Subject: Remote-controlled machine for banks and snow

We supply town depots and slope contractors. They want one tracked machine that mows steep banks in summer and ploughs footpaths in winter, while its operator stands clear with a remote control. We expect to take 500 a year.

In winter it must clear a path 1 m wide in one pass, push 1,200 N at the blade's edge on bare concrete, lift 15 kg of clinging snow and follow uneven paving. In summer it must cut at least 450 mm wide, at any height from 25 to 130 mm, set from the remote control. It should drive at 3.5 km/h or more, work across slopes of 40° and climb straight up 30°. A shift is four hours, away from mains power.

It must pass a 1.2 m gate and stand on a tail lift 1.4 m long, under a shelf at 700 mm. The lift and its ramps are planned for 165 kg, blade included.

Expect rain, road salt, wet grass, stones and frost down to -15 °C. One button on the machine must stop the drives and the cutter, even if the electronics have failed.

We provide the handset and its receiver (2.4 GHz, eight channels, 5 V supply) and a 24 V, 10 A mains charger. The machine needs a socket for the charger.

We know you as a sheet-metal and welding shop. You have no drawing presses or moulding machines, and two fitters for assembly, so please plan around that.

## Design

**1. What the loads are**

I expect about 178 kg, an estimate still to be weighed, so the weight is 178 × 9.81 = 1,746 N. Four cases set the sizes:

- Ploughing: 1,200 N at the edge, plus about 175 N of track drag (a tenth of the weight).
- Climbing 30°: 1,746 × sin 30° = 873 N, plus 151 N of drag.
- Keeping the blade from digging in: 1,200 N × 0.169 m = 203 N m about its pivot. Blade and snow bring this to 272 N m.
- Lifting the deck, about 43 kg with its engine: 43 × 9.81 × 0.182 m = 77 N m at the cranks.

**2. Mower between the tracks, blade in front**

A deck ahead of the tracks would be easy to reach. But the deck is 769 mm long over its flaps and the tracks 828 mm, together 1,597 mm, which is too long for the tail lift. So the deck hangs between the tracks, and the blade has the front to itself. With the blade at its farthest reach the machine is 1.22 m long.

Batteries above the engine would cover its fan and pull starter, and standing there they would reach 509 + 167 = 676 mm, before lid and beacon. The electrics go in a box behind the engine. The beacon's top is at 632 mm.

**3. Petrol for the cutter, electricity for the tracks**

At rated load the track motors give 2 × 65 N m × 10.5 rad/s = 1,360 W, or about 1.7 kW from the supply. Four hours take 6.8 kWh. Lead batteries at 6 kg per 240 Wh would weigh 170 kg for the drive alone. Instead, a 224 cc engine turns the cutter directly and a 1,500 W generator by belt. Two 12 V, 20 Ah batteries cover the peaks.

The engine stands on the deck. On the chassis it would need a belt that follows 130 mm of deck travel. The price is that the lift carries the engine too.

**4. High sprockets keep the motors out of the deck**

A motor in line with a wheel axle, 109 mm above the ground, would lie in the deck's room. The sprocket therefore sits at 287 mm, and a spur gearbox puts the motor 72 mm higher, above the deck.

Eleven teeth at 60 mm pitch move the track 660 mm a turn: at 100 rpm, 3.96 km/h. The working radius is 105 mm, so the pair pulls 1,238 N rated and 2,190 N peak. Climbing takes 1,024 N. Ploughing at the full 1,200 N takes about 1,375 N, above the continuous rating: steady full push is missed until the gearmotors are stronger, and motor heating needs a test. Spring brakes are meant to hold the machine when power goes; on 30° that takes 873 × 0.105 / 2 = 46 N m each.

The sprocket runs 89 mm outside the side plate. A 4.76 mm doubler behind the 3.42 mm plate spreads that load to within 6 mm of a strut and a leg.

**5. Tracks that stay on and can be tightened**

Each track is 150 mm wide and bears on 610 mm between the end wheels: 1,746 N / (2 × 150 × 610 mm²) = 9.5 kPa, once its lugs have sunk in. Wheel treads 24 mm wide bridge the track's 15 mm pockets and run between its guide horns. The six wheels are aluminium and weigh 3.9 kg together; in iron they would weigh 10.3 kg. Grit wears aluminium faster, so the treads' life is to be tested. Sealed 6203 bearings keep out slush. Draw screws on both sides of each end axle keep it square and have 15 mm of outward travel.

The axles are clamped between the two legs of a folded beam. Welded widths vary, so each wheel set has 0.9 mm of play, taken up by a slotted shim.

**6. A deck that rises level**

Four cranks with equal arms of 182 mm, joined by tie rods, keep the deck parallel. A 50 mm actuator stroke turns them 48° and moves the cut from 21 to 151 mm. At the top the rods need 77 N m / 0.059 m = 1,300 N together, and each actuator gives 1,500 N. Their screws lock themselves. A cross shaft ties left and right.

**7. Knives that give way**

Fixed knives would pass a stone's blow into the crankshaft. Two knives of hardened 42CrMo4 swing back on shouldered bolts instead. Each weighs about 0.22 kg and pulls outward with 0.22 × 0.197 m × (293 rad/s)² = 3.7 kN at 2,800 rpm, or 39 MPa of bearing pressure on a 20 mm shoulder. Chain curtains and rubber skirts close the deck's ends, and a steel pan keeps the belt away from the knives.

**8. A blade that floats**

The blade is 1,010 mm wide and covers the 928 mm over the tracks. It stays straight: it fits the gate without folding, and an angling joint would add mass. When it is down, the actuator works on a 108 mm arm: 272 / 0.108 = 2,520 N, against 3,000 N available. Slots with 12 mm of travel at its pin let the edge rise about 25 mm over paving. A rubber scraper meets the ground.

**9. Stopping without software**

The stop button cuts the coil supply of the relays that switch the main contactor, the actuators, the starter and the ignition. The brakes then close, the ignition is earthed and the fuel valve, which needs current to stay open, shuts. A single relay switches that valve and the main contactor's coil, and its contacts could weld shut. So the current for both runs through the button's second contact as well. The receiver and charging socket have their places in and on the rear box. Conduits run under the roof rails, and the engine's leads hang in loops that follow the deck.

**Making 500 a year**

- Chassis, deck, hood and blade: laser-cut and folded sheet with sawn tube, MIG welded and powder coated. This needs no press tools, but folds must leave room for the brake, and holes close to a bend are drilled afterwards.
- Crank bosses: turned, welded in, then reamed in line, because welding moves them.
- Wheels and sprockets: sand cast, the wheels in aluminium and the sprockets in iron, then turned. The sprocket's teeth are cast with draft.
- Axles, pulleys and cutter hub: turned from C45.
- Pivot sleeves: turned bronze.
- Skirts: cut with a steel-rule die.
- Bought: engine, generator, gearmotors, actuators, tracks, bearings, batteries and switches.

**Assembly and service**

1. Weld and coat the chassis; fit beacon, latches and tensioners.
2. Lift the wheel sets into the beams and shim them.
3. Fit gearmotors, cranks and deck actuators.
4. Screw on the hood from inside while the bay is empty.
5. Build the deck complete on a bench, so the two fitters can work in parallel, and hang it from below.
6. Fit side panels, sprockets and tracks.
7. Install the electrics, then batteries and lid; pin on the blade last.

Batteries and fuses are reached under the lid, and knives from below.

**Check against the brief**

- Path 1 m: met, 1,010 mm.
- Push 1,200 N: the motors' peak torque suffices for short pushes; a steady one is missed and needs stronger gearmotors. Grip on concrete (1,200 / 1,746 = 0.69) and motor heating are to be tested.
- 15 kg of snow: met, included in the 2,520 N.
- Uneven paving: about 25 mm of float; to be tested.
- Cut 450 mm wide, 25 to 130 mm high: met, 500 mm and 21 to 151 mm.
- 3.5 km/h: met at rated motor speed, 3.96 km/h.
- 40° across: to be tested, with the engine's oil supply. The outer track edge is 464 mm from the middle, and nearly all the mass lies lower than that. Sideways grip must reach tan 40° = 0.84. Engines of this kind are seldom approved for 40°, so the maker's limit decides whether it needs another.
- 30° uphill: the pull suffices. Without the blade and with the deck raised, I estimate backward tipping at 40° when it stands. A start at peak pull could tip it on 30° already, if the tracks grip: (2,190 − 151) / (1,746 × cos 30°) = 1.35, above tan 40° = 0.84. Climb with the deck lowered; to be tested. Since that can be forgotten, the motor driver ramps every start and stop at 1 m/s², which takes 1.1 s to or from full speed: (9.81 × sin 30° + 1) / (9.81 × cos 30°) = 0.70. Still missed is a safe emergency stop while it backs downhill: the spring brakes then close without a ramp, and their torque has to be worked out for the raised deck.
- Four hours: to be tested, the fuel tank included. At about 0.4 kg/kWh the generator alone takes at least 1.5 × 4 × 0.4 = 2.4 kg of petrol, its losses not counted, so the tank's size has to be settled. Continuous full load draws about 200 W more than the generator gives, which would empty the 480 Wh of batteries in little over two hours; the shift relies on lighter spells, which the buyer has yet to confirm; otherwise the generator must grow. The cutter's clutch will add to that draw.
- Gate, length, height: met, 1.01 m, 1.22 m and 632 mm.
- 165 kg: missed by about 13 kg; with iron wheels it would be 19 kg. The chassis stiffeners alone account for about 8 kg, and I keep them. So 13 kg, plus the weight that the stronger gearmotors, the thicker cross tube, the second contactor and the cutter's clutch add, must come out elsewhere before that lift carries it. This has to be found in frame, deck and blade, and ploughing then needs a grip of 1,200 / 1,619 = 0.74.
- Stop button: it works without software, but is missed for a welded main contactor: if its contacts weld shut, the drives stay live. It needs a second one in series, with its coil wired through the button too, and a check for stuck contacts before each start; the box's floor is full, so its place has to be found. The cutter has no brake yet and runs down with the engine; its stopping time is to be tested, and again with the clutch.
- Receiver and charger: the board supplies the receiver's 5 V, met. The socket takes 24 V and 10 A, but sealed 20 Ah batteries usually accept only about 0.3 × 20 = 6 A; their maker must allow 10 A, or they must change.
- Frost and salt: to be tested, the bearings' fit in the aluminium wheels included.
- Rain, wet grass and stones: to be tested for water in the box, clogging and stones thrown past the chains.
- 500 a year with two fitters: hours to be tested on the first batch.

Weak spots I accept, all but the first three:

- The knives turn whenever the engine runs, also while ploughing. They could take off a foot, so the cutter needs an electric clutch that brakes it whenever the remote or the stop button cuts its current; its size, weight and current have to be worked out.
- The blade has no trip springs, so a kerb at full speed loads the arms directly. They have to be worked out for that blow, or springs added.
- At the blade actuator's full 3,000 N, the front cross tube reaches about 217 MPa of its 235 MPa, with fatigue at the welds left out, so it needs a thicker wall. The blade's tube would pass yield without help from ribs and mouldboard, which is still to be calculated.
- The tracks flatten grass outside the cut.
- Fully raised, the blade clears the ground by about 120 mm and bends taller grass before the knives reach it. For long grass it should come off, by two arm bolts and one pin.
- The hood's screws can't be reached with the engine in place.

The model that follows still lacks the rest of the weight saving, a worked-out torque for the brakes, the stronger gearmotors, the thicker cross tube, the second contactor and the clutch, and I won't release it without all six, nor before the open points above are settled.

design.py (build123d, millimetres) builds the pieces and their assembly, and ends with product, the parts list, where each made piece names the folder of its shop programs. Its other words: bodies: what moves as one, the first standing still; joins: how the copies of a body hold; joints: a tree, each at 0 in the pose drawn; stops: copies that meet at the end of a range; loops: pins that close a linkage; couples: gears, screws, belts and cables; rolls: how it runs on the floor; cables: drawn only; order: each copy with the way it comes from, and how far; show: about six seconds of the product at work; along: threaded on before the wire is fixed; yearly: how many are made in a year; spec: the ratings, loads, sizes and flows of such a product; drives: what moves each axis; tools: tool points with their payload. Part 1 of 4:

FILE: design.py
"""Remote-controlled tracked slope mower with a snow blade. The blade points to -x; the left side is -y."""
from functools import cache
from math import acos, atan2, cos, degrees, hypot, pi, radians, sin, tan

from build123d import *


SIDES = (-1, 1)  # left, right
ENDS = (-1, 1)  # front, rear

# Stock
PANEL_T, SHEET_T, DECK_T, BLADE_T, PLATE_T = 1.52, 1.9, 2.66, 3.04, 3.42
LUG_T, CRANK_T, HEAVY_T, ARM_T = 4.76, 6.35, 7.94, 9.53
TUBE, TUBE_WALL, TUBE_R = 31.75, 2, 3
CLEAR = {3: 3.4, 4: 4.5, 6: 6.6, 8: 9, 10: 11, 12: 13}  # clearance holes
PILOT = {4.2: 3.3, 5.5: 4.3}  # for tapping screws
PANEL_HOLE, PIN_HOLE, LUG_HOLE, CLOSE_M10, PIVOT_HOLE = 6.2, 8.2, 8.5, 10.5, 12.2
EDGE, LEAD_IN, SEAT_LEAD_IN = 0.3, 0.5, 0.8  # chamfers
HEX = {3: (5.5, 2, 2.4, 4), 4: (7, 2.8, 3.2, 5), 6: (10, 4, 5.2, 7), 8: (13, 5.3, 6.8, 9.2), 10: (16, 6.4, 8.4, 11.4), 12: (18, 7.5, 10.8, 14.4)}  # flats; head, nut and lock nut height
WASHER = {6: (6.4, 12, 1.6), 8: (8.4, 16, 1.6), 10: (10.5, 20, 2), 12: (13, 24, 2.5)}  # bore, outside, thickness

# Chassis
HALF = 300  # outer face of the frame
INNER, TUBE_Y = HALF - TUBE, HALF - TUBE / 2
NOSE_X, TAIL_X = -405, 468
RIDGE_X, RIDGE_Z, FRONT_SLOPE, REAR_SLOPE = 20, 592, 14, 10.5
RAIL_Z, RAIL_END, CHIN_Z = 323, 110, 275  # the side plate's folded rail, and its lower edge at the nose
SILL_Z, PLATE_END, PLATE_FOOT = 289, 336, 128
SILL_TOP = SILL_Z + TUBE
FRONT_TUBE_H, FRONT_TUBE_Z = 38.1, 296
STIFFENER_W, STRINGER_H = 15.875, 50.8  # a leg and a stringer inside each side plate keep the tracks from splaying
STIFFENER_Y, LEG_L = HALF - PLATE_T - STIFFENER_W / 2, SILL_TOP - PLATE_FOOT
RAIL_TUBE_W, RAIL_TUBE_H, RAIL_TUBE_X = 22.225, 44.45, NOSE_X + TUBE  # a tube under each folded rail takes the track frame's twist
RAIL_TUBE_L, RAIL_TUBE_Z = RAIL_END - RAIL_TUBE_X, RAIL_Z - PLATE_T - 0.45 - RAIL_TUBE_H / 2
STRUT_X, STRUT_FOOT = (-175, RAIL_END - STRINGER_H / 2), PLATE_FOOT + STRINGER_H  # two struts tie it to the stringer
STRUT_L = RAIL_TUBE_Z - RAIL_TUBE_H / 2 - STRUT_FOOT
DOUBLER_X, DOUBLER_Z = (RAIL_END + 6, PLATE_END - TUBE - 6), (215, 314)  # spreads the sprocket's overhung load to strut and leg
PANEL_SCREWS = {"front rail": [(-88, 550)], "rear rail": [(26, 576), (127, 557), (253, 533), (376, 511)],
                "rear post": [(458, 492), (458, 400), (458, 301)], "sill": [(349, 303)]}
SLASHES = [[(318, 399), (337, 421), (337, 416), (359, 437), (360, 445), (366, 442), (404, 464), (378, 437), (373, 430), (369, 434), (353, 415), (349, 419)],
           [(339, 372), (355, 393), (358, 390), (372, 406), (373, 402), (409, 424), (388, 398), (385, 402), (368, 386), (365, 389)],
           [(374, 358), (385, 376), (388, 373), (394, 382), (396, 379), (417, 390), (399, 368), (396, 371), (386, 361)]]

# Covers
HOOD_L, HOOD_H, HOOD_HALF, HOOD_SKIRT = 305, 55, 183, 28
HOOD_CUT_X, HOOD_CUT_R, HOOD_SCREWS = 375, 186, (60, 160, 262)
RIVET_NUT_D, RIVET_NUT_L, RIVET_NUT_FLANGE = 9, 14, (13, 1.5)  # M6
HOOD_Y = INNER - RIVET_NUT_FLANGE[1] - WASHER[6][2]  # each skirt passes its rail by 3.1; washers to suit fill the gap
CONDUIT_NOTCH = (-50, 34, 18)  # in the nose's foot: y, width, height
NOSE_FACE = NOSE_X + 1
GRILLE_BARS, GRILLE_PITCH, GRILLE_W, GRILLE_Z = 17, 16, 7, (372, 450, 486)  # foot, top at the sides, top in the middle
LAMP_Y, LAMP_Z, LAMP_D, LAMP_EARS = 200, 407, 78, 50
BRIDGE_X, BRIDGE_DROP, BRIDGE_LIP = (-106, 101), 1.5, 23
BEACON_X, BEACON_D, BEACON_SCREWS, BEACON_FLOOR = 60, 78, 24, 5
BOX_X, BOX_TOP, BOX_HALF = 308, 530, 267.5
FLOOR_Z = SILL_TOP + SHEET_T
TRAY_HALF, SEAL_W, SEAL_T, SEAL_GAP = 262, 10, 4, 2.8  # inner walls close the box behind the slashes, and a sponge strip seals them to the lid
LOUVRE_Z, BAFFLE_Y, BAFFLE_W, BAFFLE_OUT, BAFFLE_Z = 423, 170, 104, 9, (375, 458)  # the batteries screen the louvres, and a baffle the rest of them
WALL_TOP = 484  # the rear wall's edge, on which the lid lies
LID_X, LID_Z, LID_SLOPE, LID_SKIRT, LID_PIVOT = 307, 535, 7, 24, (-5, -10)
LID_L = (TAIL_X - LID_X) / cos(radians(LID_SLOPE))
LID_OPEN, LID_EAR_R, FINGER_L, FINGER_R = 106, 9, 28, 5  # it opens as far as the throttle's knob allows
WAVE_WASHER, WAVE_GAP = (8.4, 16, 0.5), 0.7  # a DIN 137 washer presses each ear on a nylon washer, so the open lid stays up on a slope
LEDGE_L, LEDGE_H, LEDGE_UP = 500, 24, 8  # guides the lid's lip onto the rear wall
STOP_AT, START_AT, SELECTOR_AT, ROCKER_AT, METER_AT = (131, 58), (132, 116), (79, 197), (74, 8), (75, 115)  # on the lid
ROCKER_CUT, METER_CUT, BUTTON_HOLE = (30, 14), (30, 54), 22.3
LATCH_Y, LATCH_Z, LATCH_W, LATCH_HOLES, LATCH_REACH = 148, 462, 28, (10, 28), 34
CATCH_Z, CATCH_PITCH = LATCH_Z + LATCH_REACH + 9, 10
LATCH_SET, LATCH_PULL = 3, 0.3  # slots set each latch to stretch its bail so far when hooked
SOCKET_Z, SOCKET_D, SOCKET_SCREWS = 386, 26, 21
GROMMET_Y, GROMMET_Z, GROMMET_D = (-238, -203, 56, 89, 192, 235), 505, 25
DRAINS, DRAIN_D = [(405, -215), (428, 21)], 8

# Running gear
TRACK_Y, TRACK_W, TRACK_LINKS = 389, 150, 33
TRACK_BODY, TRACK_T, TRACK_CORD = 18, 27, 12  # from the running face: carcass, lug tops, cords
IDLER_X, IDLER_R, ROLLER_R = 305, 82, 70
IDLER_Z, ROLLER_Z = IDLER_R + TRACK_T, ROLLER_R + TRACK_T
RIM_W, RIM_H, WEB_T, HUB_D, HUB_L, TREAD_CHAMFER = 26, 9, 6, 54, 48, 1
POCKET_W, HORN_Y = 15, 22.5  # the treads bridge the track's pockets by 4.5 a side, and pass its horns by 2.5
BEARING_BORE, BEARING_D, BEARING_W, SEAT_D = 17, 40, 12, 39.98  # 6203 2RS in an N7 seat
CLIP_T, CLIP_GROOVE_D, CLIP_GROOVE_W, CLIP_LAND = 1.75, 42.5, 1.85, 3.8  # DIN 472
BEARING_OUT = HUB_L / 2 - CLIP_LAND - CLIP_GROOVE_W
BEAM_Y, BEAM_TOP, BEAM_FOOT, BEAM_END, BEAM_DECK, BEAM_T = 430, 150, 75, 343, 307, LUG_T
STRINGER_L = BEAM_END + PLATE_END - TUBE
AXLE_SLOT, WHEEL_SLOT_W, WHEEL_SLOT_X, ROLLER_SLOT_L = (245, 320), 32, 185, 140
AXLE_D, SPACER_BORE = 22.225, 17.5
SHIM_T, SHIM_W, SHIM_TAIL = 0.91, 24, 20  # a wheel set goes into the beam with this play; a slotted shim to suit takes it up
AXLE_Y = HALF + BEAM_T + LUG_T  # behind it lies the inner tensioner's foot, or a washer as thick
AXLE_SHOULDER = TRACK_Y - BEARING_OUT - AXLE_Y
AXLE_SPACER_L = BEAM_Y - BEAM_T - SHIM_T - TRACK_Y - BEARING_OUT
AXLE_L = BEAM_Y - BEAM_T - SHIM_T - AXLE_Y - 0.3
AXLE_TAP = 24
BEARING_SPACER_L = 2 * (BEARING_OUT - BEARING_W)
TENSION_X, TENSION_LUG_X, TENSION_OUT, TENSIONER = IDLER_X - 24, 202, 18.5, (38.1, 31.75, 25)
TENSION_Y = (BEAM_Y, HALF + BEAM_T)  # a second draw screw inside the beam keeps each axle square
DRIVE_X, DRIVE_Z, DRIVE_PHASE = 184, 287, 188.5
TEETH, ROOT_R, TIP_R, TOOTH_W, SPROCKET_RIM_R, SPROCKET_RIM_W = 11, 93, 107, 12, 79, 22
SPROCKET_HUB_D, SPROCKET_HUB, SPROCKET_WEB, WINDOW_PHASE = 44, (-30, 12), (-3, 6), 49.5
END_WASHER_D = 34
DRIVE_SHAFT_D, DRIVE_KEY = 20, (6, 6, 36)  # ISO 773 key
MOTOR_UP, MOTOR_D, MOTOR_L = 72, 101, 136
GEAR_BOLTS = [(-52, 14), (52, 14), (-36, -44), (36, -44)]

# Deck lift
CRANK_X, CRANK_Z, CRANK_LEAN = (-289, 11), 305, 11
PIN_R, SHAFT_R = 62, 113  # along the lever
LIFT_ARM, LIFT_DROOP = 182, 11
BOSS_D, BOSS_SEAT, BOSS_BORE, SLEEVE_D, CRANK_HOLE = 22.225, 22.5, 16, 15.9, 18  # bronze sleeves in bosses that pass both walls of the rail tube
LIFT_PLAY, CRANK_SHIM = 2.4, (16, 22, 2)  # at each end of a boss, for the welded frame's width; DIN 988 shims to suit take it up
LEVER_Y, SLEEVE_L = HALF + LIFT_PLAY, 44.7
BOSS_L = SLEEVE_L - PLATE_T - 2 * LIFT_PLAY
CRANK_Y = LEVER_Y - SLEEVE_L - CRANK_T / 2
SHAFT_D, SHAFT_L, SHAFT_TAP = 22.225, 2 * CRANK_Y - CRANK_T, 20
HANGER_BORE, HANGER_SLEEVE_D, HANGER_SLEEVE_L = 12, 11.9, CRANK_T + 1
HANGER_Y = CRANK_Y - HANGER_SLEEVE_L / 2  # the deck lug's outer face
ACTUATOR_X, ACTUATOR_Y, ACTUATOR_Z = -75, 287, 365
ACTUATOR_SHUT, STROKE, EYE_W, ROD_D = 155, 50, 25, 20
ACTUATOR_OUTLET = (-25, 69)
ADAPTER_D, ADAPTER_WALL, ADAPTER_PINS, ADAPTER_END = 25.4, 2.6, 28, 12
CLEVIS_SLOT, CLEVIS_REACH, CLEVIS_W, TIE_ROD_L = 32, 36, 16, 230  # DIN 71752 G 8 x 32

# Deck and cutter
DECK_Z, DECK_X, DECK_HALF, DECK_FOOT, FLAP_L, FLAP_ANGLE = 245, (-378, 352), 268, 122, 42, 62
CHAIN_X, CHAIN_Z, CHAINS, CHAIN_PITCH = (DECK_X[0] + 20, DECK_X[1] - 20), 213, 26, 20.5
CHAIN_WIRE, CHAIN_ROD_D, CHAIN_ROD_L = 4, 6, 555
CHAIN_Y = [(k - (CHAINS - 1) / 2) * CHAIN_PITCH for k in range(CHAINS)]
COMB_Z, COMB_IN, COMB_SLOT = CHAIN_Z - CHAIN_ROD_D / 2, 26, (22, 5)
COMB_LIP, SKIRT_T, SKIRT_W, SKIRT_R, SKIRT_Z = 28, 4, 526, 3, (118, 203)  # a rubber skirt behind each curtain stops what passes between the chains
SKIRT_BOLT_Z, SKIRT_BOLT_Y = COMB_Z - 18, (-225, -75, 75, 225)
TAILPIPE_AT, TAILPIPE_D = (-268, 108), 22  # the exhaust goes down into the knives' air stream
ENGINE_BOLT_R, ENGINE_BOLT_ANGLES, CRANKSHAFT_D = 101.5, (60, 180, 300), 25  # 203 bolt circle
PULLEY_PITCH_D, PULLEY_D, PULLEY_L, PULLEY_TOP = 90, 96.6, 24, 229  # A section
BELT_W, BELT_H, BELT_ANGLE, BELT_LENGTH = 13, 8, 38, 740  # the generator's drive
GENERATOR_X = (BELT_LENGTH - pi * PULLEY_PITCH_D) / 2
GENERATOR_BOLTS = [(x, y) for x in (-28, 28) for y in (-68, 68)]
ROTOR_D, ROTOR_Z = 60, (30, 80)  # the generator's magnet rotor
COVER_X, COVER_HALF, COVER_DEPTH, COVER_FLANGE_X, COVER_FLANGE_W = (-58, 296), 56, 56, (-48, 174), 22  # shuts the belt off from the knives
COVER_STUDS = [(x, side * 68) for x in (-25, 150) for side in SIDES]
CUT_R, CUT_Z, KNIFE_W, KNIFE_PIVOT, KNIFE_EYE_R = 250, 130, 60, 150, 24
SHOULDER_D, SHOULDER_L, KNIFE_SWING = 20, 5.3, (-159, 108)  # each knife folds back on one shouldered bolt when it strikes
CARRIER_L, CARRIER_W, CARRIER_BOLT_R = 344, 72, 26.5
CARRIER_Z = CUT_Z + SHOULDER_L
CUTTER_HUB_Z = CARRIER_Z + CRANK_T
CUTTER_HUB_L, CUTTER_HUB_D, CUTTER_FLANGE = PULLEY_TOP - PULLEY_L - CUTTER_HUB_Z, 42, (69.85, 14)
CRANK_KEY, GENERATOR_KEY, KEYWAY_TO = (8, 7, 50), (8, 7, 20), 15.8  # ISO 773 keys

# Snow blade, drawn about its pivot
PIVOT_X, PIVOT_Z = -415, 169
BLADE_W, BLADE_TOP, BLADE_CORNER, BLADE_BEND_R = 1010, (-201, 219), 50, 12
FACETS = [(98, 6), (105, 19), (75, 34)]  # length, and lean from upright
RIB_Y, END_RIB_Y = (77, 406), 468
ARM_L, ARM_ANGLE, ARM_H = 179, 12.5, 34
ARM_Y = HALF - 0.5 - ARM_T / 2
ARM_SLEEVE_L = ARM_T + 0.8
SCRAPER_T, SCRAPER_H, SCRAPER_OUT, STRIP_H = 10, 85, 35, 40
SCRAPER_BOLT_UP, SCRAPER_BOLTS, SCRAPER_PITCH = 28, 7, 163
BLADE_PIN, NOSE_PIN = (-174, 70), (-434, 286)
PLOUGH_ANGLE, FLOAT = 20, 12  # lowered so far, the blade lies on the ground, and its pin runs free in slots so long

# Electrics
BATTERY, BATTERY_Y, BATTERY_POLES = (77, 181, 167), (-165, 25), (-22, 76)
BATTERY_X = BOX_X + SHEET_T + BATTERY[0] / 2
STRAP_W, STRAP_SCREW_X, STRAP_SCREW_Z, STRAP_ARM_Z, STRAP_ARM_H = 30, 409, 511, 40, 22
PAD, PAD_GAP, END_PAD, ARM_GAP = (56, 28, 6), 4.5, (18, 20, 3), 2  # sponge pads take up the batteries' tolerance
DRIVER_AT, DRIVER_SCREWS = (380, 188), [(x, y) for x in (-30, 30) for y in (-64, 64)]
SOLENOID_X, SOLENOID_Y, SOLENOID_SCREWS = 420, (-30, 72), 26
RACK_X, RACK_Y, RACK_W, RACK_H, RACK_FOOT, RACK_SCREWS = 458, -164, 190, 158, 38, (-30, 87)
BOARD, BOARD_UP, BOARD_HOLES, STANDOFF_L = (150, 100, 1.6), 62, [(x, y) for x in (-70, 70) for y in (-45, 45)], 10
PLUGS = {"supply": (-68, -12.5), "deck": (-45, 38), "beacon": (-32, 38), "blade": (-15, 38), "lamps": (6, 38), "starter": (22, 38), "ignition": (38, 38), "contactor": (54, 38),
         "stop": (68, -2), "panel": (-50, -42), "driver": (-28, -42), "receiver": (54, -42)}  # on the control board
BREAKER_AT, BREAKER_SCREWS, RECEIVER_AT, RECEIVER_SCREWS = (44, 138), 30, (-50, 138), 27
REGULATOR_AT, REGULATOR_SCREWS = (210, 360), 45
AERIAL_AT = (-150, 490)
THROTTLE_AT, THROTTLE_LEAN, THROTTLE_SCREWS, THROTTLE_HOLE, THROTTLE_W = (235, 143, 470), 10, (18, 486), 14.5, 56
CHOKE_X = 172
CONDUIT_D, PLUG_L, FUSE_L, LEAD_DEPTH = 9, 56, 28, 8
POST_LEAD_X, POST_PLUG_Z, RAIL_PLUG_X, RAIL_PLUG_Y = -362, 395, -45, 270
FUSE_Y, FUSE_Z, FUSE_T = (76, -28, 36), 442, 11  # on the rear wall: board, actuators, charging socket
CHARGE_FUSE, CHARGE_FUSE_AT = (20, 14, 46), (408, 420)  # on the left side wall


# ---------------------------------------------------------------- geometry that several pieces share

def polar(r, angle, about=(0, 0)):
    return about[0] + r * cos(radians(angle)), about[1] + r * sin(radians(angle))


def roof(x, below=0):
    """Height of the roof rails' top at x, or of a line that far under it."""
    slope = radians(FRONT_SLOPE if x < RIDGE_X else REAR_SLOPE)
    return RIDGE_Z - abs(x - RIDGE_X) * tan(slope) - below / cos(slope)


def ridge(below):
    """Where the two lines that run so far under the roof meet."""
    return polar(below / cos(radians(FRONT_SLOPE + REAR_SLOPE) / 2), (FRONT_SLOPE - REAR_SLOPE) / 2 - 90, (RIDGE_X, RIDGE_Z))


def outline(*corners):
    """A face through corners (x, y), or (x, y, radius) where they are rounded."""
    if sum(a[0] * b[1] - a[1] * b[0] for a, b in zip(corners, corners[1:] + corners[:1])) < 0:
        corners = corners[::-1]
    with BuildSketch() as face:
        Polygon(*[c[:2] for c in corners], align=None)
        for c in corners:
            if len(c) > 2:
                fillet(face.vertices().sort_by_distance((c[0], c[1], 0))[0], c[2])
    return face.sketch


def beside(points, t):
    """The line that runs t to the left of the points."""
    ways = [atan2(b[1] - a[1], b[0] - a[0]) for a, b in zip(points, points[1:])]
    turns = [(b - a + pi) % (2 * pi) - pi for a, b in zip(ways[:1] + ways, ways + ways[-1:])]
    return [polar(t / cos(turn / 2), degrees(way + turn / 2) + 90, p) for p, way, turn in zip(points, ways[:1] + ways, turns)], turns


def bent(points, t, r=None):
    """Section of a folded sheet. The points are the sharp corners of one face; the metal lies to their left."""
    r, (other, turns) = r or t, beside(points, t)
    face = [(*p, r + t * (turn > 0)) if turn else p for p, turn in zip(points, turns)]
    back = [(*p, r + t * (turn < 0)) if turn else p for p, turn in zip(other, turns)]
    return outline(*face, *back[::-1])


def link(*eyes):
    """The taut outline round circles (x, y, radius), given anticlockwise."""
    ways = [degrees(atan2(b[1] - a[1], b[0] - a[0]) - acos((a[2] - b[2]) / hypot(b[0] - a[0], b[1] - a[1]))) for a, b in zip(eyes, eyes[1:] + eyes[:1])]
    with BuildSketch() as face:
        with BuildLine():
            for a, b, before, way in zip(eyes, eyes[1:] + eyes[:1], ways[-1:] + ways, ways):
                CenterArc(a[:2], a[2], before, (way - before) % 360)
                Line(polar(a[2], way, a), polar(b[2], way, b))
        make_face()
    return face.sketch


def across(x, y, z, side, way=1, spin=0):
    """A place on one side of the machine whose z points outward (or inward, way = -1) and whose y points up."""
    return Plane((x, side * y, z), x_dir=(-side * way, 0, 0), z_dir=(0, side * way, 0)).location * Rot(0, 0, spin)


def along(x, y, z, way):
    """A place whose z points to the tail (or the nose, way = -1) and whose y points up."""
    return Plane((x, y, z), x_dir=(0, way, 0), z_dir=(way, 0, 0)).location


def aim(start, end, y=0):
    """A place at start (x, z) whose x points to end."""
    return Location((start[0], y, start[1]), (0, -degrees(atan2(end[1] - start[1], end[0] - start[0])), 0))


def spot(place, x=0, y=0, z=0):
    return [round(v, 3) for v in (place * Pos(x, y, z)).position]


def heading(place, x=0, y=0, z=0):
    return [round(v, 6) for v in (place * Pos(x, y, z)).position - place.position]


UP = (Align.CENTER, Align.CENTER, Align.MIN)
DOWN = (Align.CENTER, Align.CENTER, Align.MAX)
FLIP = Rot(180, 0, 0)

# Centre lines of the side frame's tubes, from the foot of the front post over the roof to the foot of the rear post
FRAME = [(NOSE_X + TUBE / 2, RAIL_Z), (NOSE_X + TUBE / 2, roof(NOSE_X + TUBE / 2, TUBE / 2)), ridge(TUBE / 2),
         (TAIL_X - TUBE / 2, roof(TAIL_X - TUBE / 2, TUBE / 2)), (TAIL_X - TUBE / 2, SILL_Z)]
MITRES = [0, (90 - FRONT_SLOPE) / 2, (FRONT_SLOPE + REAR_SLOPE) / 2, (90 - REAR_SLOPE) / 2, 0]
MEMBERS = {name: (FRAME[k], FRAME[k + 1], MITRES[k], MITRES[k + 1]) for k, name in enumerate(("front post", "front rail", "rear rail", "rear post"))}
MEMBERS["sill"] = ((PLATE_END, SILL_Z + TUBE / 2), (TAIL_X - TUBE, SILL_Z + TUBE / 2), 0, 0)
HOOD = Location((NOSE_X, 0, roof(NOSE_X)), (0, -FRONT_SLOPE, 0))
LID = Location((LID_X, 0, LID_Z), (0, LID_SLOPE, 0))
LID_AXIS = spot(LID, LID_PIVOT[0], 0, LID_PIVOT[1])[::2]
WING_TOP = roof(BOX_X + SHEET_T, TUBE)
HOOD_HOLES = [spot(HOOD, u, 0, -TUBE / 2)[::2] for u in HOOD_SCREWS]
BEACON = Location((BEACON_X, 0, roof(BEACON_X, BRIDGE_DROP)), (0, REAR_SLOPE, 0))
CHOKE = Location((CHOKE_X, -TUBE_Y, roof(CHOKE_X)), (0, REAR_SLOPE, 0))
CHOKE_HOLE = spot(CHOKE, 0, 0, -TUBE / 2)[::2]
THROTTLE = Location(THROTTLE_AT, (0, THROTTLE_LEAN, 0))
RACK = along(RACK_X, RACK_Y, FLOOR_Z, -1)

PIN = polar(PIN_R, 90 + CRANK_LEAN)  # these three from a crank's pivot
SHAFT = polar(SHAFT_R, 90 + CRANK_LEAN)
HANGER = polar(LIFT_ARM, -LIFT_DROOP)
PINS = [(x + PIN[0], CRANK_Z + PIN[1]) for x in CRANK_X]
HANGERS = [(x + HANGER[0], CRANK_Z + HANGER[1]) for x in CRANK_X]
DECK_SPAN = hypot(ACTUATOR_X - PINS[0][0], ACTUATOR_Z - PINS[0][1]) - ADAPTER_PINS  # pin to pin, as drawn

MOULD = [BLADE_TOP]  # the back of the mouldboard, from top to lip
for facet, lean in FACETS:
    MOULD.append(polar(facet, -90 - lean, MOULD[-1]))
BLADE = Pos(PIVOT_X, 0, PIVOT_Z)
LIP = Location((MOULD[-1][0], 0, MOULD[-1][1]), (0, FACETS[-1][1] - 90, 0))  # x up the lowest facet, z out of its face
ARM = Rot(0, ARM_ANGLE, 0)
BLADE_EYE = (PIVOT_X + BLADE_PIN[0], PIVOT_Z + BLADE_PIN[1])
BLADE_SPAN = hypot(NOSE_PIN[0] - BLADE_EYE[0], NOSE_PIN[1] - BLADE_EYE[1])
SCRAPER_Y = [(k - (SCRAPER_BOLTS - 1) / 2) * SCRAPER_PITCH for k in range(SCRAPER_BOLTS)]


# ---------------------------------------------------------------- chassis

def square_tube(length, start=0, end=0, height=TUBE, width=TUBE):
    """A tube along x from 0; start and end are its mitres, which leave the +z side long."""
    with BuildPart() as tube:
        with BuildSketch(Plane.YZ.offset(-height)):
            RectangleRounded(width, height, TUBE_R)
            RectangleRounded(width - 2 * TUBE_WALL, height - 2 * TUBE_WALL, TUBE_R - TUBE_WALL, mode=Mode.SUBTRACT)
        extrude(amount=length + 2 * height)
        split(bisect_by=Plane((0, 0, 0), z_dir=(cos(radians(start)), 0, sin(radians(start)))))
        split(bisect_by=Plane((length, 0, 0), z_dir=(-cos(radians(end)), 0, sin(radians(end)))))
    return tube.part


def member_length(name):
    start, end = MEMBERS[name][:2]
    return hypot(end[0] - start[0], end[1] - start[1])


def member(name, side=-1, inner_holes=(), inner_d=PILOT[5.5]):
    """A tube of the side frame, with pilot holes for the side panel in its outer wall, and other holes in its inner wall."""
    start, end, *mitres = MEMBERS[name]
    with BuildPart() as tube:
        add(square_tube(member_length(name), *mitres))
        for holes, wall, d in ((PANEL_SCREWS.get(name, ()), side, PILOT[5.5]), (inner_holes, -side, inner_d)):
            for x, z in holes:
                u, _, w = spot(aim(start, end).inverse(), x, 0, z)
                with Locations(across(u, TUBE / 2, w, wall)):
                    Hole(d / 2, TUBE_WALL + 1)
    return tube.part


def make_front_post():
    return member("front post")


def make_left_front_rail():
    return member("front rail", -1, HOOD_HOLES, RIVET_NUT_D)


def make_right_front_rail():
    return member("front rail", 1, HOOD_HOLES, RIVET_NUT_D)


def make_left_rear_rail():
    return member("rear rail", -1, [LID_AXIS, CHOKE_HOLE])


def make_right_rear_rail():
    return member("rear rail", 1, [LID_AXIS])


def make_left_rear_post():
    return member("rear post", -1)


def make_right_rear_post():
    return member("rear post", 1)


def make_left_sill():
    return member("sill", -1)


def make_right_sill():
    return member("sill", 1)


CROSS_L = 2 * (HALF - PLATE_T)
BOX_CROSS_L = CROSS_L - 2 * STIFFENER_W


def make_front_cross_tube():
    return square_tube(CROSS_L, height=FRONT_TUBE_H)


def make_box_cross_tube():
    return square_tube(BOX_CROSS_L)


def make_chassis_leg():
    with BuildPart() as leg:
        Box(TUBE, STIFFENER_W, LEG_L, align=UP)
    return leg.part


def make_stringer():
    return square_tube(STRINGER_L, height=STRINGER_H, width=STIFFENER_W)


def make_rail_tube():
    with BuildPart() as tube:
        add(square_tube(RAIL_TUBE_L, height=RAIL_TUBE_H, width=RAIL_TUBE_W))
        with Locations(*[across(x - RAIL_TUBE_X, 0, CRANK_Z - RAIL_TUBE_Z, 1) for x in CRANK_X]):
            Hole(BOSS_SEAT / 2)
    return tube.part


def make_strut():
    return square_tube(STRUT_L, height=STRINGER_H, width=STIFFENER_W)


def make_gear_doubler():
    (front, rear), (foot, top) = DOUBLER_X, DOUBLER_Z
    return flat(LUG_T, outline((front, foot, 8), (rear, foot, 8), (rear, top, 4), (front, top, 4)),
                (DRIVE_X, DRIVE_Z + MOTOR_UP, MOTOR_D + 5), *[(DRIVE_X + x, DRIVE_Z + z, CLEAR[8]) for x, z in GEAR_BOLTS])


def make_rear_cross_tube():
    return square_tube(2 * INNER)


@cache
def make_left_side_plate():
    """The outer face lies on y = 0; the rail is folded inward."""
    web, relief = RAIL_Z - 2 * PLATE_T, RAIL_END + 6
    with BuildPart() as plate:
        with BuildSketch(Plane.XZ):
            add(outline((NOSE_X, web), (NOSE_X, CHIN_Z, 10), (-205, CHIN_Z, 45), (-205, PIVOT_Z + 22, 25), (PIVOT_X + 30, PIVOT_Z + 22, 5), (PIVOT_X + 30, PIVOT_Z - 22, 5),
                        (-345, PLATE_FOOT), (PLATE_END, PLATE_FOOT, 8), (PLATE_END, SILL_TOP), (relief, SILL_TOP), (relief, web - 6, 2.5), (RAIL_END, web - 6, 2.5), (RAIL_END, web)))
            with Locations((DRIVE_X, DRIVE_Z + MOTOR_UP)):
                Circle(MOTOR_D / 2 + 1.5, mode=Mode.SUBTRACT)
            with Locations(*[(DRIVE_X + x, DRIVE_Z + z) for x, z in GEAR_BOLTS]):
                Circle(CLEAR[8] / 2, mode=Mode.SUBTRACT)
            with Locations(*[(x, CRANK_Z) for x in CRANK_X]):
                Circle(CRANK_HOLE / 2, mode=Mode.SUBTRACT)
        extrude(amount=-PLATE_T)
        with BuildSketch(Plane.YZ.offset(NOSE_X)):
            add(bent([(TUBE, RAIL_Z), (0, RAIL_Z), (0, web - 1)], PLATE_T))
        extrude(amount=RAIL_END - NOSE_X)
    return plate.part


def make_right_side_plate():
    return mirror(make_left_side_plate(), Plane.XZ)


def make_track_beam():
    """A channel, open below; the wheels run in y = 0, and +y is outward."""
    inner, outer, web = HALF - TRACK_Y, BEAM_Y - TRACK_Y, BEAM_TOP - 2 * BEAM_T
    with BuildPart() as beam:
        with BuildSketch(Plane.YZ):
            add(bent([(outer, web - 1), (outer, BEAM_TOP), (inner, BEAM_TOP), (inner, web - 1)], BEAM_T))
        extrude(amount=BEAM_DECK, both=True)
        with BuildSketch(Plane.XZ.offset(-outer), Plane.XZ.offset(-inner - BEAM_T)):
            with Locations((0, (web + BEAM_FOOT) / 2)):
                SlotOverall(2 * BEAM_END, web - BEAM_FOOT)
            with Locations(*[(end * sum(AXLE_SLOT) / 2, IDLER_Z) for end in ENDS]):
                SlotCenterToCenter(AXLE_SLOT[1] - AXLE_SLOT[0], CLEAR[10], mode=Mode.SUBTRACT)
            with Locations((0, ROLLER_Z)):
                Circle(CLEAR[10] / 2, mode=Mode.SUBTRACT)
        extrude(amount=BEAM_T)
        with BuildSketch(Plane.XY.offset(BEAM_TOP)):  # windows for the wheels
            SlotOverall(ROLLER_SLOT_L, WHEEL_SLOT_W)
            with Locations(*[(end * BEAM_DECK, 0) for end in ENDS]):
                SlotOverall(2 * (BEAM_DECK - WHEEL_SLOT_X), WHEEL_SLOT_W)
        extrude(amount=-BEAM_T, mode=Mode.SUBTRACT)
    return beam.part


def flat(t, face, *holes):
    """A cut plate that lies about the xz plane, with holes (x, z, d)."""
    with BuildPart() as plate:
        with BuildSketch(Plane.XZ):
            add(face)
            for x, z, d in holes:
                with Locations((x, z)):
                    Circle(d / 2, mode=Mode.SUBTRACT)
        extrude(amount=t / 2, both=True)
    return plate.part


def upright_lug(t, width, drop, hole):
    """A lug with a round head about its hole and a square foot that far below."""
    r = width / 2
    return flat(t, outline((-r, -drop), (r, -drop), (r, r, r - 0.5), (-r, r, r - 0.5)), (0, 0, hole))


def make_tension_lug():
    return flat(HEAVY_T, outline((-16, -TENSION_OUT), (16, -TENSION_OUT), (16, 14, 5), (-16, 14, 5)), (0, 0, CLEAR[10]))


def make_pivot_lug():
    return flat(HEAVY_T, outline((-19, -19, 18.5), (75, -17), (75, 19), (-19, 19, 18.5)), (0, 0, 12.5))


def make_outer_actuator_lug():
    return upright_lug(LUG_T, 24, ACTUATOR_Z - RAIL_Z + 20, LUG_HOLE)


def make_inner_actuator_lug():
    return upright_lug(LUG_T, 24, ACTUATOR_Z - RAIL_Z, LUG_HOLE)


def make_nose_lug():
    back, mid = NOSE_X - NOSE_PIN[0], FRONT_TUBE_Z - NOSE_PIN[1]
    return flat(LUG_T, outline((-11, -12, 10), (back, mid - 16), (back, mid + 16), (-11, 8, 10)), (0, 0, LUG_HOLE))


def sleeve(bore, d, length, edge=EDGE):
    """A turned tube from z = 0 with broken edges."""
    with BuildPart() as tube:
        Cylinder(d / 2, length, align=UP)
        Cylinder(bore / 2, length, align=UP, mode=Mode.SUBTRACT)
        chamfer(tube.edges().filter_by(GeomType.CIRCLE), edge)
    return tube.part


def make_crank_boss():
    return sleeve(BOSS_BORE, BOSS_D, BOSS_L)


def make_roof_bridge():
    front, rear = BRIDGE_X
    edge = (rear, roof(rear, BRIDGE_DROP))
    with BuildPart() as bridge:
        with BuildSketch(Plane.XZ):
            add(bent([polar(BRIDGE_LIP, -90 - REAR_SLOPE, edge), edge, ridge(BRIDGE_DROP), (front, roof(front, BRIDGE_DROP))], SHEET_T))
        extrude(amount=INNER, both=True)
        with BuildSketch(Plane(HOOD)):  # cut back over the engine's fan
            add(outline((290, -200), (314, -182), (386, -138, 4), (386, 138, 4), (314, 182), (290, 200)))
        extrude(amount=-6, mode=Mode.SUBTRACT)
        with Locations(*[BEACON * Pos(0, side * BEACON_SCREWS) for side in SIDES]):
            Hole(CLEAR[4] / 2, 4)
        with Locations(BEACON):
            Hole(4, 4)
    return bridge.part


FLOOR_PILOTS = ([(STRAP_SCREW_X, y) for y in BATTERY_Y] + [(DRIVER_AT[0] + x, DRIVER_AT[1] + y) for x, y in DRIVER_SCREWS]
                + [(SOLENOID_X, y + end * SOLENOID_SCREWS) for y in SOLENOID_Y for end in ENDS] + [(RACK_X + RACK_SCREWS[0], RACK_Y + side * RACK_SCREWS[1]) for side in SIDES])
WALL_PILOTS = ([(y, STRAP_SCREW_Z) for y in BATTERY_Y] + [(REGULATOR_AT[0] + side * REGULATOR_SCREWS, REGULATOR_AT[1]) for side in SIDES]
               + [(THROTTLE_AT[1] + side * THROTTLE_SCREWS[0], THROTTLE_SCREWS[1]) for side in SIDES])


def make_box_tray():
    """Floor and louvred front wall of the control box. The wall's wings are welded under the roof rails."""
    wing = [(TRAY_HALF, SILL_TOP + 10), (HALF - 2, SILL_TOP + 10), (HALF - 2, WING_TOP), (TRAY_HALF, WING_TOP), (TRAY_HALF, BOX_TOP)]
    with BuildPart() as tray:
        with BuildSketch(Plane.XZ):
            add(bent([(BOX_X, SILL_TOP + 10), (BOX_X, SILL_TOP), (TAIL_X - SHEET_T, SILL_TOP)], SHEET_T))
        extrude(amount=TRAY_HALF, both=True)
        with BuildSketch(Plane.YZ.offset(BOX_X)):
            add(outline(*wing, *[(-c[0], *c[1:]) for c in wing[::-1]]))
            with Locations((0, LOUVRE_Z)):
                with GridLocations(215, 13, 2, 5):
                    SlotOverall(200, 6, mode=Mode.SUBTRACT)
            with Locations(*[(y, GROMMET_Z) for y in GROMMET_Y]):
                Circle(GROMMET_D / 2, mode=Mode.SUBTRACT)
            with Locations(*WALL_PILOTS):
                Circle(PILOT[4.2] / 2, mode=Mode.SUBTRACT)
        extrude(amount=SHEET_T)
        with Locations(*[(x, y, FLOOR_Z) for x, y in FLOOR_PILOTS]):
            Hole(PILOT[4.2] / 2, SHEET_T)
        with Locations(*[(x, y, FLOOR_Z) for x, y in DRAINS]):
            Hole(DRAIN_D / 2, SHEET_T)
    return tray.part


def make_box_side():
    """Stands inside the lid's skirt, so water off the lid runs down outside it."""
    front, rear, step = BOX_X + SHEET_T, TAIL_X - SHEET_T, TAIL_X - 6
    top = [spot(LID, (x - LID_X + (SHEET_T + SEAL_GAP) * sin(radians(LID_SLOPE))) / cos(radians(LID_SLOPE)), 0, -SHEET_T - SEAL_GAP)[::2] for x in (step, front)]
    return flat(PANEL_T, outline((front, FLOOR_Z + 2), (front + 2, FLOOR_Z), (rear, FLOOR_Z), (rear, WALL_TOP), (step, WALL_TOP), *map(tuple, top)))


def make_louvre_baffle():
    """Open below and at its ends; x = 0 lies on the wall."""
    foot, top = BAFFLE_Z
    with BuildPart() as baffle:
        with BuildSketch(Plane.XZ):
            add(bent([(BAFFLE_OUT, foot), (BAFFLE_OUT, top), (0, top)], PANEL_T))
        extrude(amount=BAFFLE_W / 2, both=True)
    return baffle.part


def make_rear_wall():
    """Its outer face lies on x = 0."""
    with BuildPart() as wall:
        with BuildSketch(Plane.XY.offset(FLOOR_Z + 0.5)):
            add(bent([(-20, -INNER), (0, -INNER), (0, INNER), (-20, INNER)], SHEET_T))
        extrude(amount=WALL_TOP - FLOOR_Z - 0.5)
        with BuildSketch(Plane.YZ):  # the foot reaches down behind the floor
            with Locations((0, SILL_TOP)):
                Rectangle(2 * INNER - 14, 4, align=(Align.CENTER, Align.MIN))
        extrude(amount=-SHEET_T)
        with BuildSketch(Plane.YZ):
            with Locations((0, SOCKET_Z)):
                Circle(SOCKET_D / 2 + 0.25)
            with Locations(*[(side * SOCKET_SCREWS, SOCKET_Z) for side in SIDES]):
                Circle(PILOT[4.2] / 2)
            with Locations(*[(side * LATCH_Y, LATCH_Z - down) for side in SIDES for down in LATCH_HOLES]):
                SlotCenterToCenter(LATCH_SET, CLEAR[3], rotation=90)
        extrude(amount=-SHEET_T, mode=Mode.SUBTRACT)
    return wall.part


def make_lid_ledge():
    with BuildPart() as ledge:
        with BuildSketch():
            RectangleRounded(LEDGE_L, LEDGE_H, 3)
        extrude(amount=SHEET_T)
    return ledge.part


# ---------------------------------------------------------------- covers

HOOD_SECTION = [(HOOD_Y, -HOOD_SKIRT), (HOOD_Y, 1), (HOOD_HALF, HOOD_H), (-HOOD_HALF, HOOD_H), (-HOOD_Y, 1), (-HOOD_Y, -HOOD_SKIRT)]


def make_hood():
    """x runs up the roof's slope from the nose."""
    with BuildPart() as hood:
        with BuildSketch(Plane.YZ):
            add(bent(HOOD_SECTION, SHEET_T))
        extrude(amount=HOOD_L)
        with BuildSketch(Plane.XY.offset(HOOD_H)):
            with Locations((HOOD_CUT_X, 0)):
                Circle(HOOD_CUT_R)
            add(outline((82, 0), (103, -39), (110, -26), (96, 0), (110, 26), (103, 39)))  # chevron vent
            for side in SIDES:
                add(outline((102, 3 * side), (107, 12 * side), (122, 12 * side), (117, 3 * side)))
        extrude(amount=-SHEET_T, mode=Mode.SUBTRACT)
        with Locations(*[across(u, HOOD_Y, -TUBE / 2, side) for u in HOOD_SCREWS for side in SIDES]):
            Hole(CLEAR[6] / 2 + 0.4, SHEET_T)
    return hood.part


def make_nose():
    """The grille panel, welded into the hood; its face lies on x = 0."""
    inside = beside(HOOD_SECTION, SHEET_T + 0.05)[0]
    top = [(y, roof(NOSE_FACE, -w), 3) for y, w in inside[1:-1]]
    foot, low, high = GRILLE_Z
    sill, (notch_y, notch_w, notch_h) = FRONT_TUBE_Z + FRONT_TUBE_H / 2 + 0.5, CONDUIT_NOTCH
    with BuildPart() as nose:
        with BuildSketch(Plane.YZ):
            add(outline(*top, *[(side * inside[0][0], sill, 2) for side in SIDES]))
            with Locations((notch_y, sill)):
                RectangleRounded(notch_w, 2 * notch_h, 8, mode=Mode.SUBTRACT)
            for k in range(-(GRILLE_BARS // 2), GRILLE_BARS // 2 + 1):
                head = high - (high - low) * abs(k) / (GRILLE_BARS // 2)
                with Locations((k * GRILLE_PITCH, (head + foot) / 2)):
                    SlotOverall(head - foot, GRILLE_W, rotation=90, mode=Mode.SUBTRACT)
            with Locations(*[(side * LAMP_Y, LAMP_Z) for side in SIDES]):
                Circle(LAMP_D / 2 + 1.5, mode=Mode.SUBTRACT)
                with Locations((0, -LAMP_EARS), (0, LAMP_EARS)):
                    Circle(2, mode=Mode.SUBTRACT)
        extrude(amount=SHEET_T)
    return nose.part


def make_side_panel():
    front, rear, foot = -123, TAIL_X - 2, SILL_Z + 1
    with BuildPart() as panel:
        with BuildSketch(Plane.XZ):
            add(outline((front, roof(front, 5), 2), (42, RAIL_Z + 4), (DRIVE_X + 74, RAIL_Z + 4), (DRIVE_X + 84, foot), (rear, foot, 2), (rear, roof(rear, 3), 2), (RIDGE_X, RIDGE_Z - 4, 5)))
            with Locations((DRIVE_X, RAIL_Z)):  # round the drive motor
                SlotCenterToCenter(2 * (DRIVE_Z + MOTOR_UP - RAIL_Z), MOTOR_D + 5, rotation=90, mode=Mode.SUBTRACT)
            for slash in SLASHES:
                add(outline(*slash), mode=Mode.SUBTRACT)
            with Locations(*[at for screws in PANEL_SCREWS.values() for at in screws]):
                Circle(PANEL_HOLE / 2, mode=Mode.SUBTRACT)
        extrude(amount=PANEL_T / 2, both=True)
    return panel.part


def make_lid():
    """Its top lies on z = 0. Ears reach forward to the pivots; a finger on each meets the box's wall when the lid is open."""
    corner, fold, relief = 6, 2 * SHEET_T, 2
    stop = (BOX_X - LID_AXIS[0], WING_TOP - LID_AXIS[1])
    flank = atan2(stop[1], stop[0]) + acos(LID_EAR_R / hypot(*stop))
    finger = polar(FINGER_L, LID_SLOPE - LID_OPEN + degrees(flank - acos((LID_EAR_R - FINGER_R) / FINGER_L)), LID_PIVOT)
    lip = polar(LID_Z - LID_L * sin(radians(LID_SLOPE)) - WALL_TOP, LID_SLOPE - 90, (LID_L, 0))
    with BuildPart() as lid:
        with BuildSketch(Plane.YZ):
            add(bent([(BOX_HALF, -LID_SKIRT), (BOX_HALF, 0), (-BOX_HALF, 0), (-BOX_HALF, -LID_SKIRT)], SHEET_T))
        extrude(amount=LID_L - corner)
        with BuildSketch(Plane.XZ):
            add(bent([lip, (LID_L, 0), (LID_L - 20, 0)], SHEET_T))
        extrude(amount=BOX_HALF - corner, both=True)
        with BuildSketch(Plane.XZ.offset(-BOX_HALF), Plane.XZ.offset(BOX_HALF - SHEET_T)):
            add(link((*LID_PIVOT, LID_EAR_R), (*finger, FINGER_R)))
            add(outline((1, -fold), (1, -LID_SKIRT), (-3, -LID_SKIRT, 3), polar(LID_EAR_R, 195, LID_PIVOT), LID_PIVOT))
            with Locations((-relief, -fold)):
                Rectangle(LID_EAR_R, fold, align=(Align.MIN, Align.MIN), mode=Mode.SUBTRACT)
            with Locations(LID_PIVOT):
                Circle(PIN_HOLE / 2, mode=Mode.SUBTRACT)
        extrude(amount=SHEET_T)
        with BuildSketch():
            with Locations(STOP_AT, START_AT, SELECTOR_AT):
                Circle(BUTTON_HOLE / 2)
            for at, cut in ((ROCKER_AT, ROCKER_CUT), (METER_AT, METER_CUT)):
                with Locations(at):
                    Rectangle(cut[0] + 0.2, cut[1] + 0.2)
        extrude(amount=-SHEET_T, mode=Mode.SUBTRACT)
        with Locations(*[LID.inverse() * along(TAIL_X, side * LATCH_Y + end * CATCH_PITCH / 2, CATCH_Z, 1) for side in SIDES for end in ENDS]):
            Hole(CLEAR[3] / 2, SHEET_T + 0.5)
    return lid.part


LID_BUSH_D, LID_BUSH_BORE, LID_BUSH_L, LID_BUSH_FLANGE = 7.9, 5.6, INNER - BOX_HALF + SHEET_T + WAVE_GAP, (14, 1.5)


def make_lid_seal():
    """Three strips, butted under the lid's front and sides."""
    half, length = BOX_HALF - 2 * SHEET_T, LID_L - 8
    with BuildPart() as seal:
        with BuildSketch(Plane.XY.offset(-SHEET_T)):
            Rectangle(length, 2 * half, align=(Align.MIN, Align.CENTER))
            with Locations((SEAL_W, 0)):
                Rectangle(length, 2 * (half - SEAL_W), align=(Align.MIN, Align.CENTER), mode=Mode.SUBTRACT)
        extrude(amount=-SEAL_T)
    return seal.part


def make_lid_bush():
    with BuildPart() as bush:
        Cylinder(LID_BUSH_D / 2, LID_BUSH_L, align=UP)
        with Locations((0, 0, LID_BUSH_L)):
            Cylinder(LID_BUSH_FLANGE[0] / 2, LID_BUSH_FLANGE[1], align=UP)
        Hole(LID_BUSH_BORE / 2)
    return bush.part


# ---------------------------------------------------------------- running gear

def wheel_section(r, stock=0):
    """Half section of a wheel; with stock on the machined faces it is the casting's."""
    hub, end, rim, side, web = HUB_D / 2, HUB_L / 2 + stock, r - RIM_H, RIM_W / 2, WEB_T / 2
    tread = [(r + stock, side, 2), (r + stock + 0.4, 0)] if stock else [(r - TREAD_CHAMFER, side), (r, side - TREAD_CHAMFER)]
    bore = [(0, end)] if stock else [(SEAT_D / 2, end - CLIP_LAND - CLIP_GROOVE_W), (CLIP_GROOVE_D / 2, end - CLIP_LAND - CLIP_GROOVE_W), (CLIP_GROOVE_D / 2, end - CLIP_LAND),
                                     (SEAT_D / 2, end - CLIP_LAND), (SEAT_D / 2, end - SEAT_LEAD_IN), (SEAT_D / 2 + SEAT_LEAD_IN, end)]
    half = bore + [(hub - 0.3, end), (hub + 0.5, web, 4), (rim - 0.5, web, 3), (rim, side, 1.5)] + tread
    return outline(*half, *[(c[0], -c[1], *c[2:]) for c in half[::-1] if c[1]])


def wheel(r):
    with BuildPart() as disc:
        with BuildSketch(Plane.XZ):
            add(wheel_section(r))
        revolve(axis=Axis.Z)
    return disc.part


def make_idler():
    return wheel(IDLER_R)


def make_roller():
    return wheel(ROLLER_R)


JOURNAL_D = BEARING_BORE - 0.01


def make_axle():
    with BuildPart() as axle:
        Cylinder(AXLE_D / 2, AXLE_SHOULDER, align=UP)
        Cylinder(JOURNAL_D / 2, AXLE_L, align=UP)
        chamfer(axle.edges().filter_by(GeomType.CIRCLE).group_by(Axis.Z)[-1], SEAT_LEAD_IN)
        chamfer(axle.edges().filter_by(GeomType.CIRCLE).group_by(Axis.Z)[0], SEAT_LEAD_IN)
        with Locations(Pos(0, 0, AXLE_L), FLIP):
            Cylinder(5, AXLE_TAP, align=DOWN, mode=Mode.SUBTRACT)
            Cylinder(8.5 / 2, AXLE_TAP + 4, align=DOWN, mode=Mode.SUBTRACT)
    return axle.part


def make_axle_spacer():
    return sleeve(SPACER_BORE, AXLE_D, AXLE_SPACER_L)


def make_axle_shim():
    """Pushed up from below, astride the axle's bolt."""
    r, slot = SHIM_W / 2, CLEAR[10] / 2
    with BuildPart() as shim:
        with BuildSketch():
            add(outline((-r, -SHIM_TAIL, 3), (r, -SHIM_TAIL, 3), (r, r, 2), (-r, r, 2)))
            with Locations((0, r)):
                SlotCenterToCenter(SHIM_W, 2 * slot, rotation=90, mode=Mode.SUBTRACT)
        extrude(amount=SHIM_T)
    return shim.part


def make_bearing_spacer():
    return sleeve(SPACER_BORE, AXLE_D, BEARING_SPACER_L)


def make_tensioner():
    """A slice of angle: the foot lies on the beam, under the axle bolt; the upright takes the draw screw."""
    foot, upright, length = TENSIONER
    with BuildPart() as angle:
        with BuildSketch():
            add(outline((0, 0), (foot, 0), (foot, LUG_T), (LUG_T, LUG_T), (LUG_T, upright), (0, upright)))
        extrude(amount=length / 2, both=True)
        with Locations(across(IDLER_X - TENSION_X, LUG_T, 0, 1), along(LUG_T, TENSION_OUT, 0, 1)):
            Hole(CLOSE_M10 / 2, LUG_T)
    return angle.part

def sprocket_casting(stock=0):
    """Rim, teeth, web and hub, drafted both ways from z = 0."""
    hub, (back, front), (web_back, web_front), side, root = SPROCKET_HUB_D / 2, SPROCKET_HUB, SPROCKET_WEB, SPROCKET_RIM_W / 2, ROOT_R - 0.05
    with BuildPart() as casting:
        with BuildSketch(Plane.XZ):
            add(outline((0, front + stock), (hub - 1, front + stock), (hub, web_front, 3), (SPROCKET_RIM_R - 1, web_front, 3), (SPROCKET_RIM_R, side, 1.5), (root - 0.3, side, 2), (root, 0),
                        (root - 0.3, -side, 2), (SPROCKET_RIM_R, -side, 1.5), (SPROCKET_RIM_R - 1, web_back, 3), (hub + 1, web_back, 4), (hub, back - stock), (0, back - stock)))
        revolve(axis=Axis.Z)
        with BuildSketch():
            with PolarLocations(0, TEETH):
                add(outline((ROOT_R - 6, -16), (TIP_R, -6, 4), (TIP_R, 6, 4), (ROOT_R - 6, 16)))
        extrude(amount=TOOTH_W / 2, both=True, taper=2)
        flanks = casting.edges().filter_by(lambda e: abs(abs(e.center().Z) - TOOTH_W / 2) < 0.01)
        fillet(flanks.filter_by(lambda e: all(abs(hypot((e @ u).X, (e @ u).Y) - root) < 0.3 for u in (0, 0.5, 1))), 2)  # where the teeth stand on the rim
        with BuildSketch():
            with PolarLocations(0, 4, WINDOW_PHASE):
                add(outline((38, -12, 9), (62, -37, 7), (73, 0, 55), (62, 37, 7), (38, 12, 9)))
        extrude(amount=web_front + 2, both=True, taper=-2, mode=Mode.SUBTRACT)
    return casting.part


def keyed_bore(d, key_width, to, start, end):
    """The room of a bore along z with its lead-in chamfers and keyway."""
    r = d / 2
    with BuildPart() as bore:
        with BuildSketch(Plane.XZ):
            add(outline((0, start), (r + LEAD_IN, start), (r, start + LEAD_IN), (r, end - LEAD_IN), (r + LEAD_IN, end), (0, end)))
        revolve(axis=Axis.Z)
        with Locations((to / 2, 0, start)):
            Box(to, key_width, end - start, align=UP)
    return bore.part


DRIVE_KEYWAY_TO = 12.8


def make_sprocket():
    with BuildPart() as sprocket:
        add(sprocket_casting())
        add(keyed_bore(DRIVE_SHAFT_D, DRIVE_KEY[0], DRIVE_KEYWAY_TO, *SPROCKET_HUB), mode=Mode.SUBTRACT)
    return sprocket.part


TRACK_WHEELS = [(DRIVE_X, DRIVE_Z, ROOT_R), (-IDLER_X, IDLER_Z, IDLER_R), (IDLER_X, IDLER_Z, IDLER_R)]


def track_runs():
    """The loop, anticlockwise from the sprocket: (wheel, angle at which the wrap starts, wrap, length of the straight after it)."""
    pairs = list(zip(TRACK_WHEELS, TRACK_WHEELS[1:] + TRACK_WHEELS[:1]))
    gaps = [hypot(b[0] - a[0], b[1] - a[1]) for a, b in pairs]
    ways = [atan2(b[1] - a[1], b[0] - a[0]) - acos((a[2] - b[2]) / gap) for (a, b), gap in zip(pairs, gaps)]
    return [(a, before, (way - before) % (2 * pi), (gap ** 2 - (a[2] - b[2]) ** 2) ** 0.5) for (a, b), before, way, gap in zip(pairs, ways[-1:] + ways, ways, gaps)]


def on_track(links):
    """A place on the running face, so many links on from a sprocket tooth: z outward, x toward the tail on the top run."""
    runs = track_runs()
    loop = sum(wrap * (w[2] + TRACK_CORD) + straight for w, _, wrap, straight in runs)
    s = ((radians(DRIVE_PHASE - 3 * 360 / TEETH) - runs[0][1]) % (2 * pi) * (ROOT_R + TRACK_CORD) + links * loop / TRACK_LINKS) % loop
    for w, start, wrap, straight in runs:
        arc = wrap * (w[2] + TRACK_CORD)
        if s <= arc + straight:
            angle = degrees(start + wrap * min(s / arc, 1))
            x, z = polar(max(s - arc, 0), angle + 90, polar(w[2], angle, w))
            return Location((x, 0, z), (0, 90 - angle, 0))
        s -= arc + straight


def make_track():
    """Endless rubber track with steel cores: staggered tread lugs outside, two rows of guide horns inside, and a pocket for each sprocket tooth."""
    # The taut loop is 29 short of the track's 33 x 60; the draw screws take that up with 8 of their 15 outward
    edge = TRACK_W / 2
    half = [(-44, 0), (-edge, 9), (-edge, 14), (-38, TRACK_BODY)]
    section = outline(*half, *[(-y, n) for y, n in half[::-1]])
    top = [(-15, 21), (9, 19), (5, 30), (9, 44), (18, 59), (9, 61), (-1, 46), (-5, 32)]
    base = [(-25, 12), (19, 9), (17, 28), (22, 42), (36, 72), (2, 73), (-13, 53), (-19, 35)]
    lugs = [loft([Pos(0, 0, n) * outline(*[(x, side * y) for x, y in ring]) for n, ring in ((12, base), (TRACK_T, top))], ruled=True) for side in SIDES]
    horn = loft([Pos(0, 0, n) * Rectangle(length, width) for n, length, width in ((4, 30, 15), (-22, 10, 9))], ruled=True)
    pocket = loft([Pos(0, 0, n) * Rectangle(length, POCKET_W) for n, length in ((-4, 40), (15.5, 22))], ruled=True)
    with BuildPart() as track:
        for w, start, wrap, straight in track_runs():
            at, off = (Plane(Location((x, 0, z), (0, 90 - degrees(a), 0)) * Plane.YZ.location) for a in (start, start + wrap) for x, z in [polar(w[2], degrees(a), w)])
            revolve(at * section, Axis((w[0], 0, w[1]), (0, -1, 0)), degrees(wrap))
            extrude(off * section, amount=-straight)
        for side, lug in zip(SIDES, lugs):
            with Locations(*[on_track(k + 0.5 + 0.22 * side) for k in range(TRACK_LINKS)]):
                add(lug)
        extrude(Plane.XZ * link(*[(x, z, r + TRACK_T - 0.02) for x, z, r in TRACK_WHEELS]), amount=TRACK_W, both=True, mode=Mode.INTERSECT)
        with Locations(*[on_track(k + 0.5) * Pos(0, side * HORN_Y) for k in range(TRACK_LINKS) for side in SIDES]):
            add(horn)
        with Locations(*[on_track(k) for k in range(TRACK_LINKS)]):
            add(pocket, mode=Mode.SUBTRACT)
    return track.part


# Gearmotor: z = 0 is the face that lies on the side plate, z points outward
DRIVE_SHOULDER = TRACK_Y + SPROCKET_HUB[0] - HALF
DRIVE_TIP = TRACK_Y + SPROCKET_HUB[1] - HALF - 1
DRIVE_KEY_AT = (DRIVE_SHOULDER + DRIVE_TIP) / 2


def make_gear_case():
    with BuildPart() as case:
        with BuildSketch():
            add(link((0, 0, 58), (0, MOTOR_UP - 8, 21)))
        extrude(amount=48)
        fillet(case.edges().group_by(Axis.Z)[-1], 6)
        with Locations(*GEAR_BOLTS):
            Cylinder(10, 38, align=UP)
        Cylinder(24, DRIVE_SHOULDER - 3, align=UP)
        with Locations((0, MOTOR_UP)):  # the motor's flange
            Cylinder(MOTOR_D / 2, 10, align=UP)
            Cylinder(MOTOR_D / 2, 12, align=DOWN)
        with PolarLocations(43, 5, 18):  # heads of the case screws
            Cylinder(3.5, 50, align=UP)
        with Locations(*GEAR_BOLTS):
            Cylinder(4, 22, align=UP, mode=Mode.SUBTRACT)
        with Locations((0, 0, 12)):
            Cylinder(12.55, 60, align=UP, mode=Mode.SUBTRACT)
    return case.part


def make_drive_motor():
    """Can, end shield and brake cover."""
    with BuildPart() as motor:
        for d, start, length in ((MOTOR_D - 1, 12, 88), (MOTOR_D, 100, 12), (84, 112, MOTOR_L - 112)):
            with Locations((0, MOTOR_UP, -start)):
                Cylinder(d / 2, length, align=DOWN)
        fillet(motor.edges().group_by(Axis.Z)[0], 5)
    return motor.part


def key_seat(d, key, z):
    """Room of a round-ended key in a shaft of diameter d, on its +x side."""
    width, height, length = key
    with BuildPart() as seat:
        with BuildSketch(Plane.YZ.offset(d / 2 - height / 2 - 0.5)):
            with Locations((0, z)):
                SlotOverall(length, width, rotation=90)
        extrude(amount=height)
    return seat.part


def make_drive_shaft():
    with BuildPart() as shaft:
        with Locations((0, 0, 12.2)):
            Cylinder(12.5, DRIVE_SHOULDER - 12.2, align=UP)
            Cylinder(DRIVE_SHAFT_D / 2 - 0.01, DRIVE_TIP - 12.2, align=UP)
        chamfer(shaft.edges().group_by(Axis.Z)[-1], 0.8)
        add(key_seat(DRIVE_SHAFT_D, DRIVE_KEY, DRIVE_KEY_AT), mode=Mode.SUBTRACT)
        with Locations((0, 0, DRIVE_TIP)):
            Hole(5, 24)
    return shaft.part


def make_end_washer():
    """Holds a sprocket, a pulley or the cutter on its shaft, or packs a roller's axle."""
    return washer(CLOSE_M10, END_WASHER_D, LUG_T)


def make_drive_key():
    return key_seat(DRIVE_SHAFT_D, DRIVE_KEY, 0)


# ---------------------------------------------------------------- deck lift

def bell_crank(top, *holes):
    with BuildSketch() as face:
        add(link((0, 0, 18), (*top, 13)))
        add(link((0, 0, 17), (*HANGER, 12)))
    return flat(CRANK_T, face.sketch, (0, 0, PIVOT_HOLE), (*PIN, PIN_HOLE), (*HANGER, HANGER_BORE), *holes)
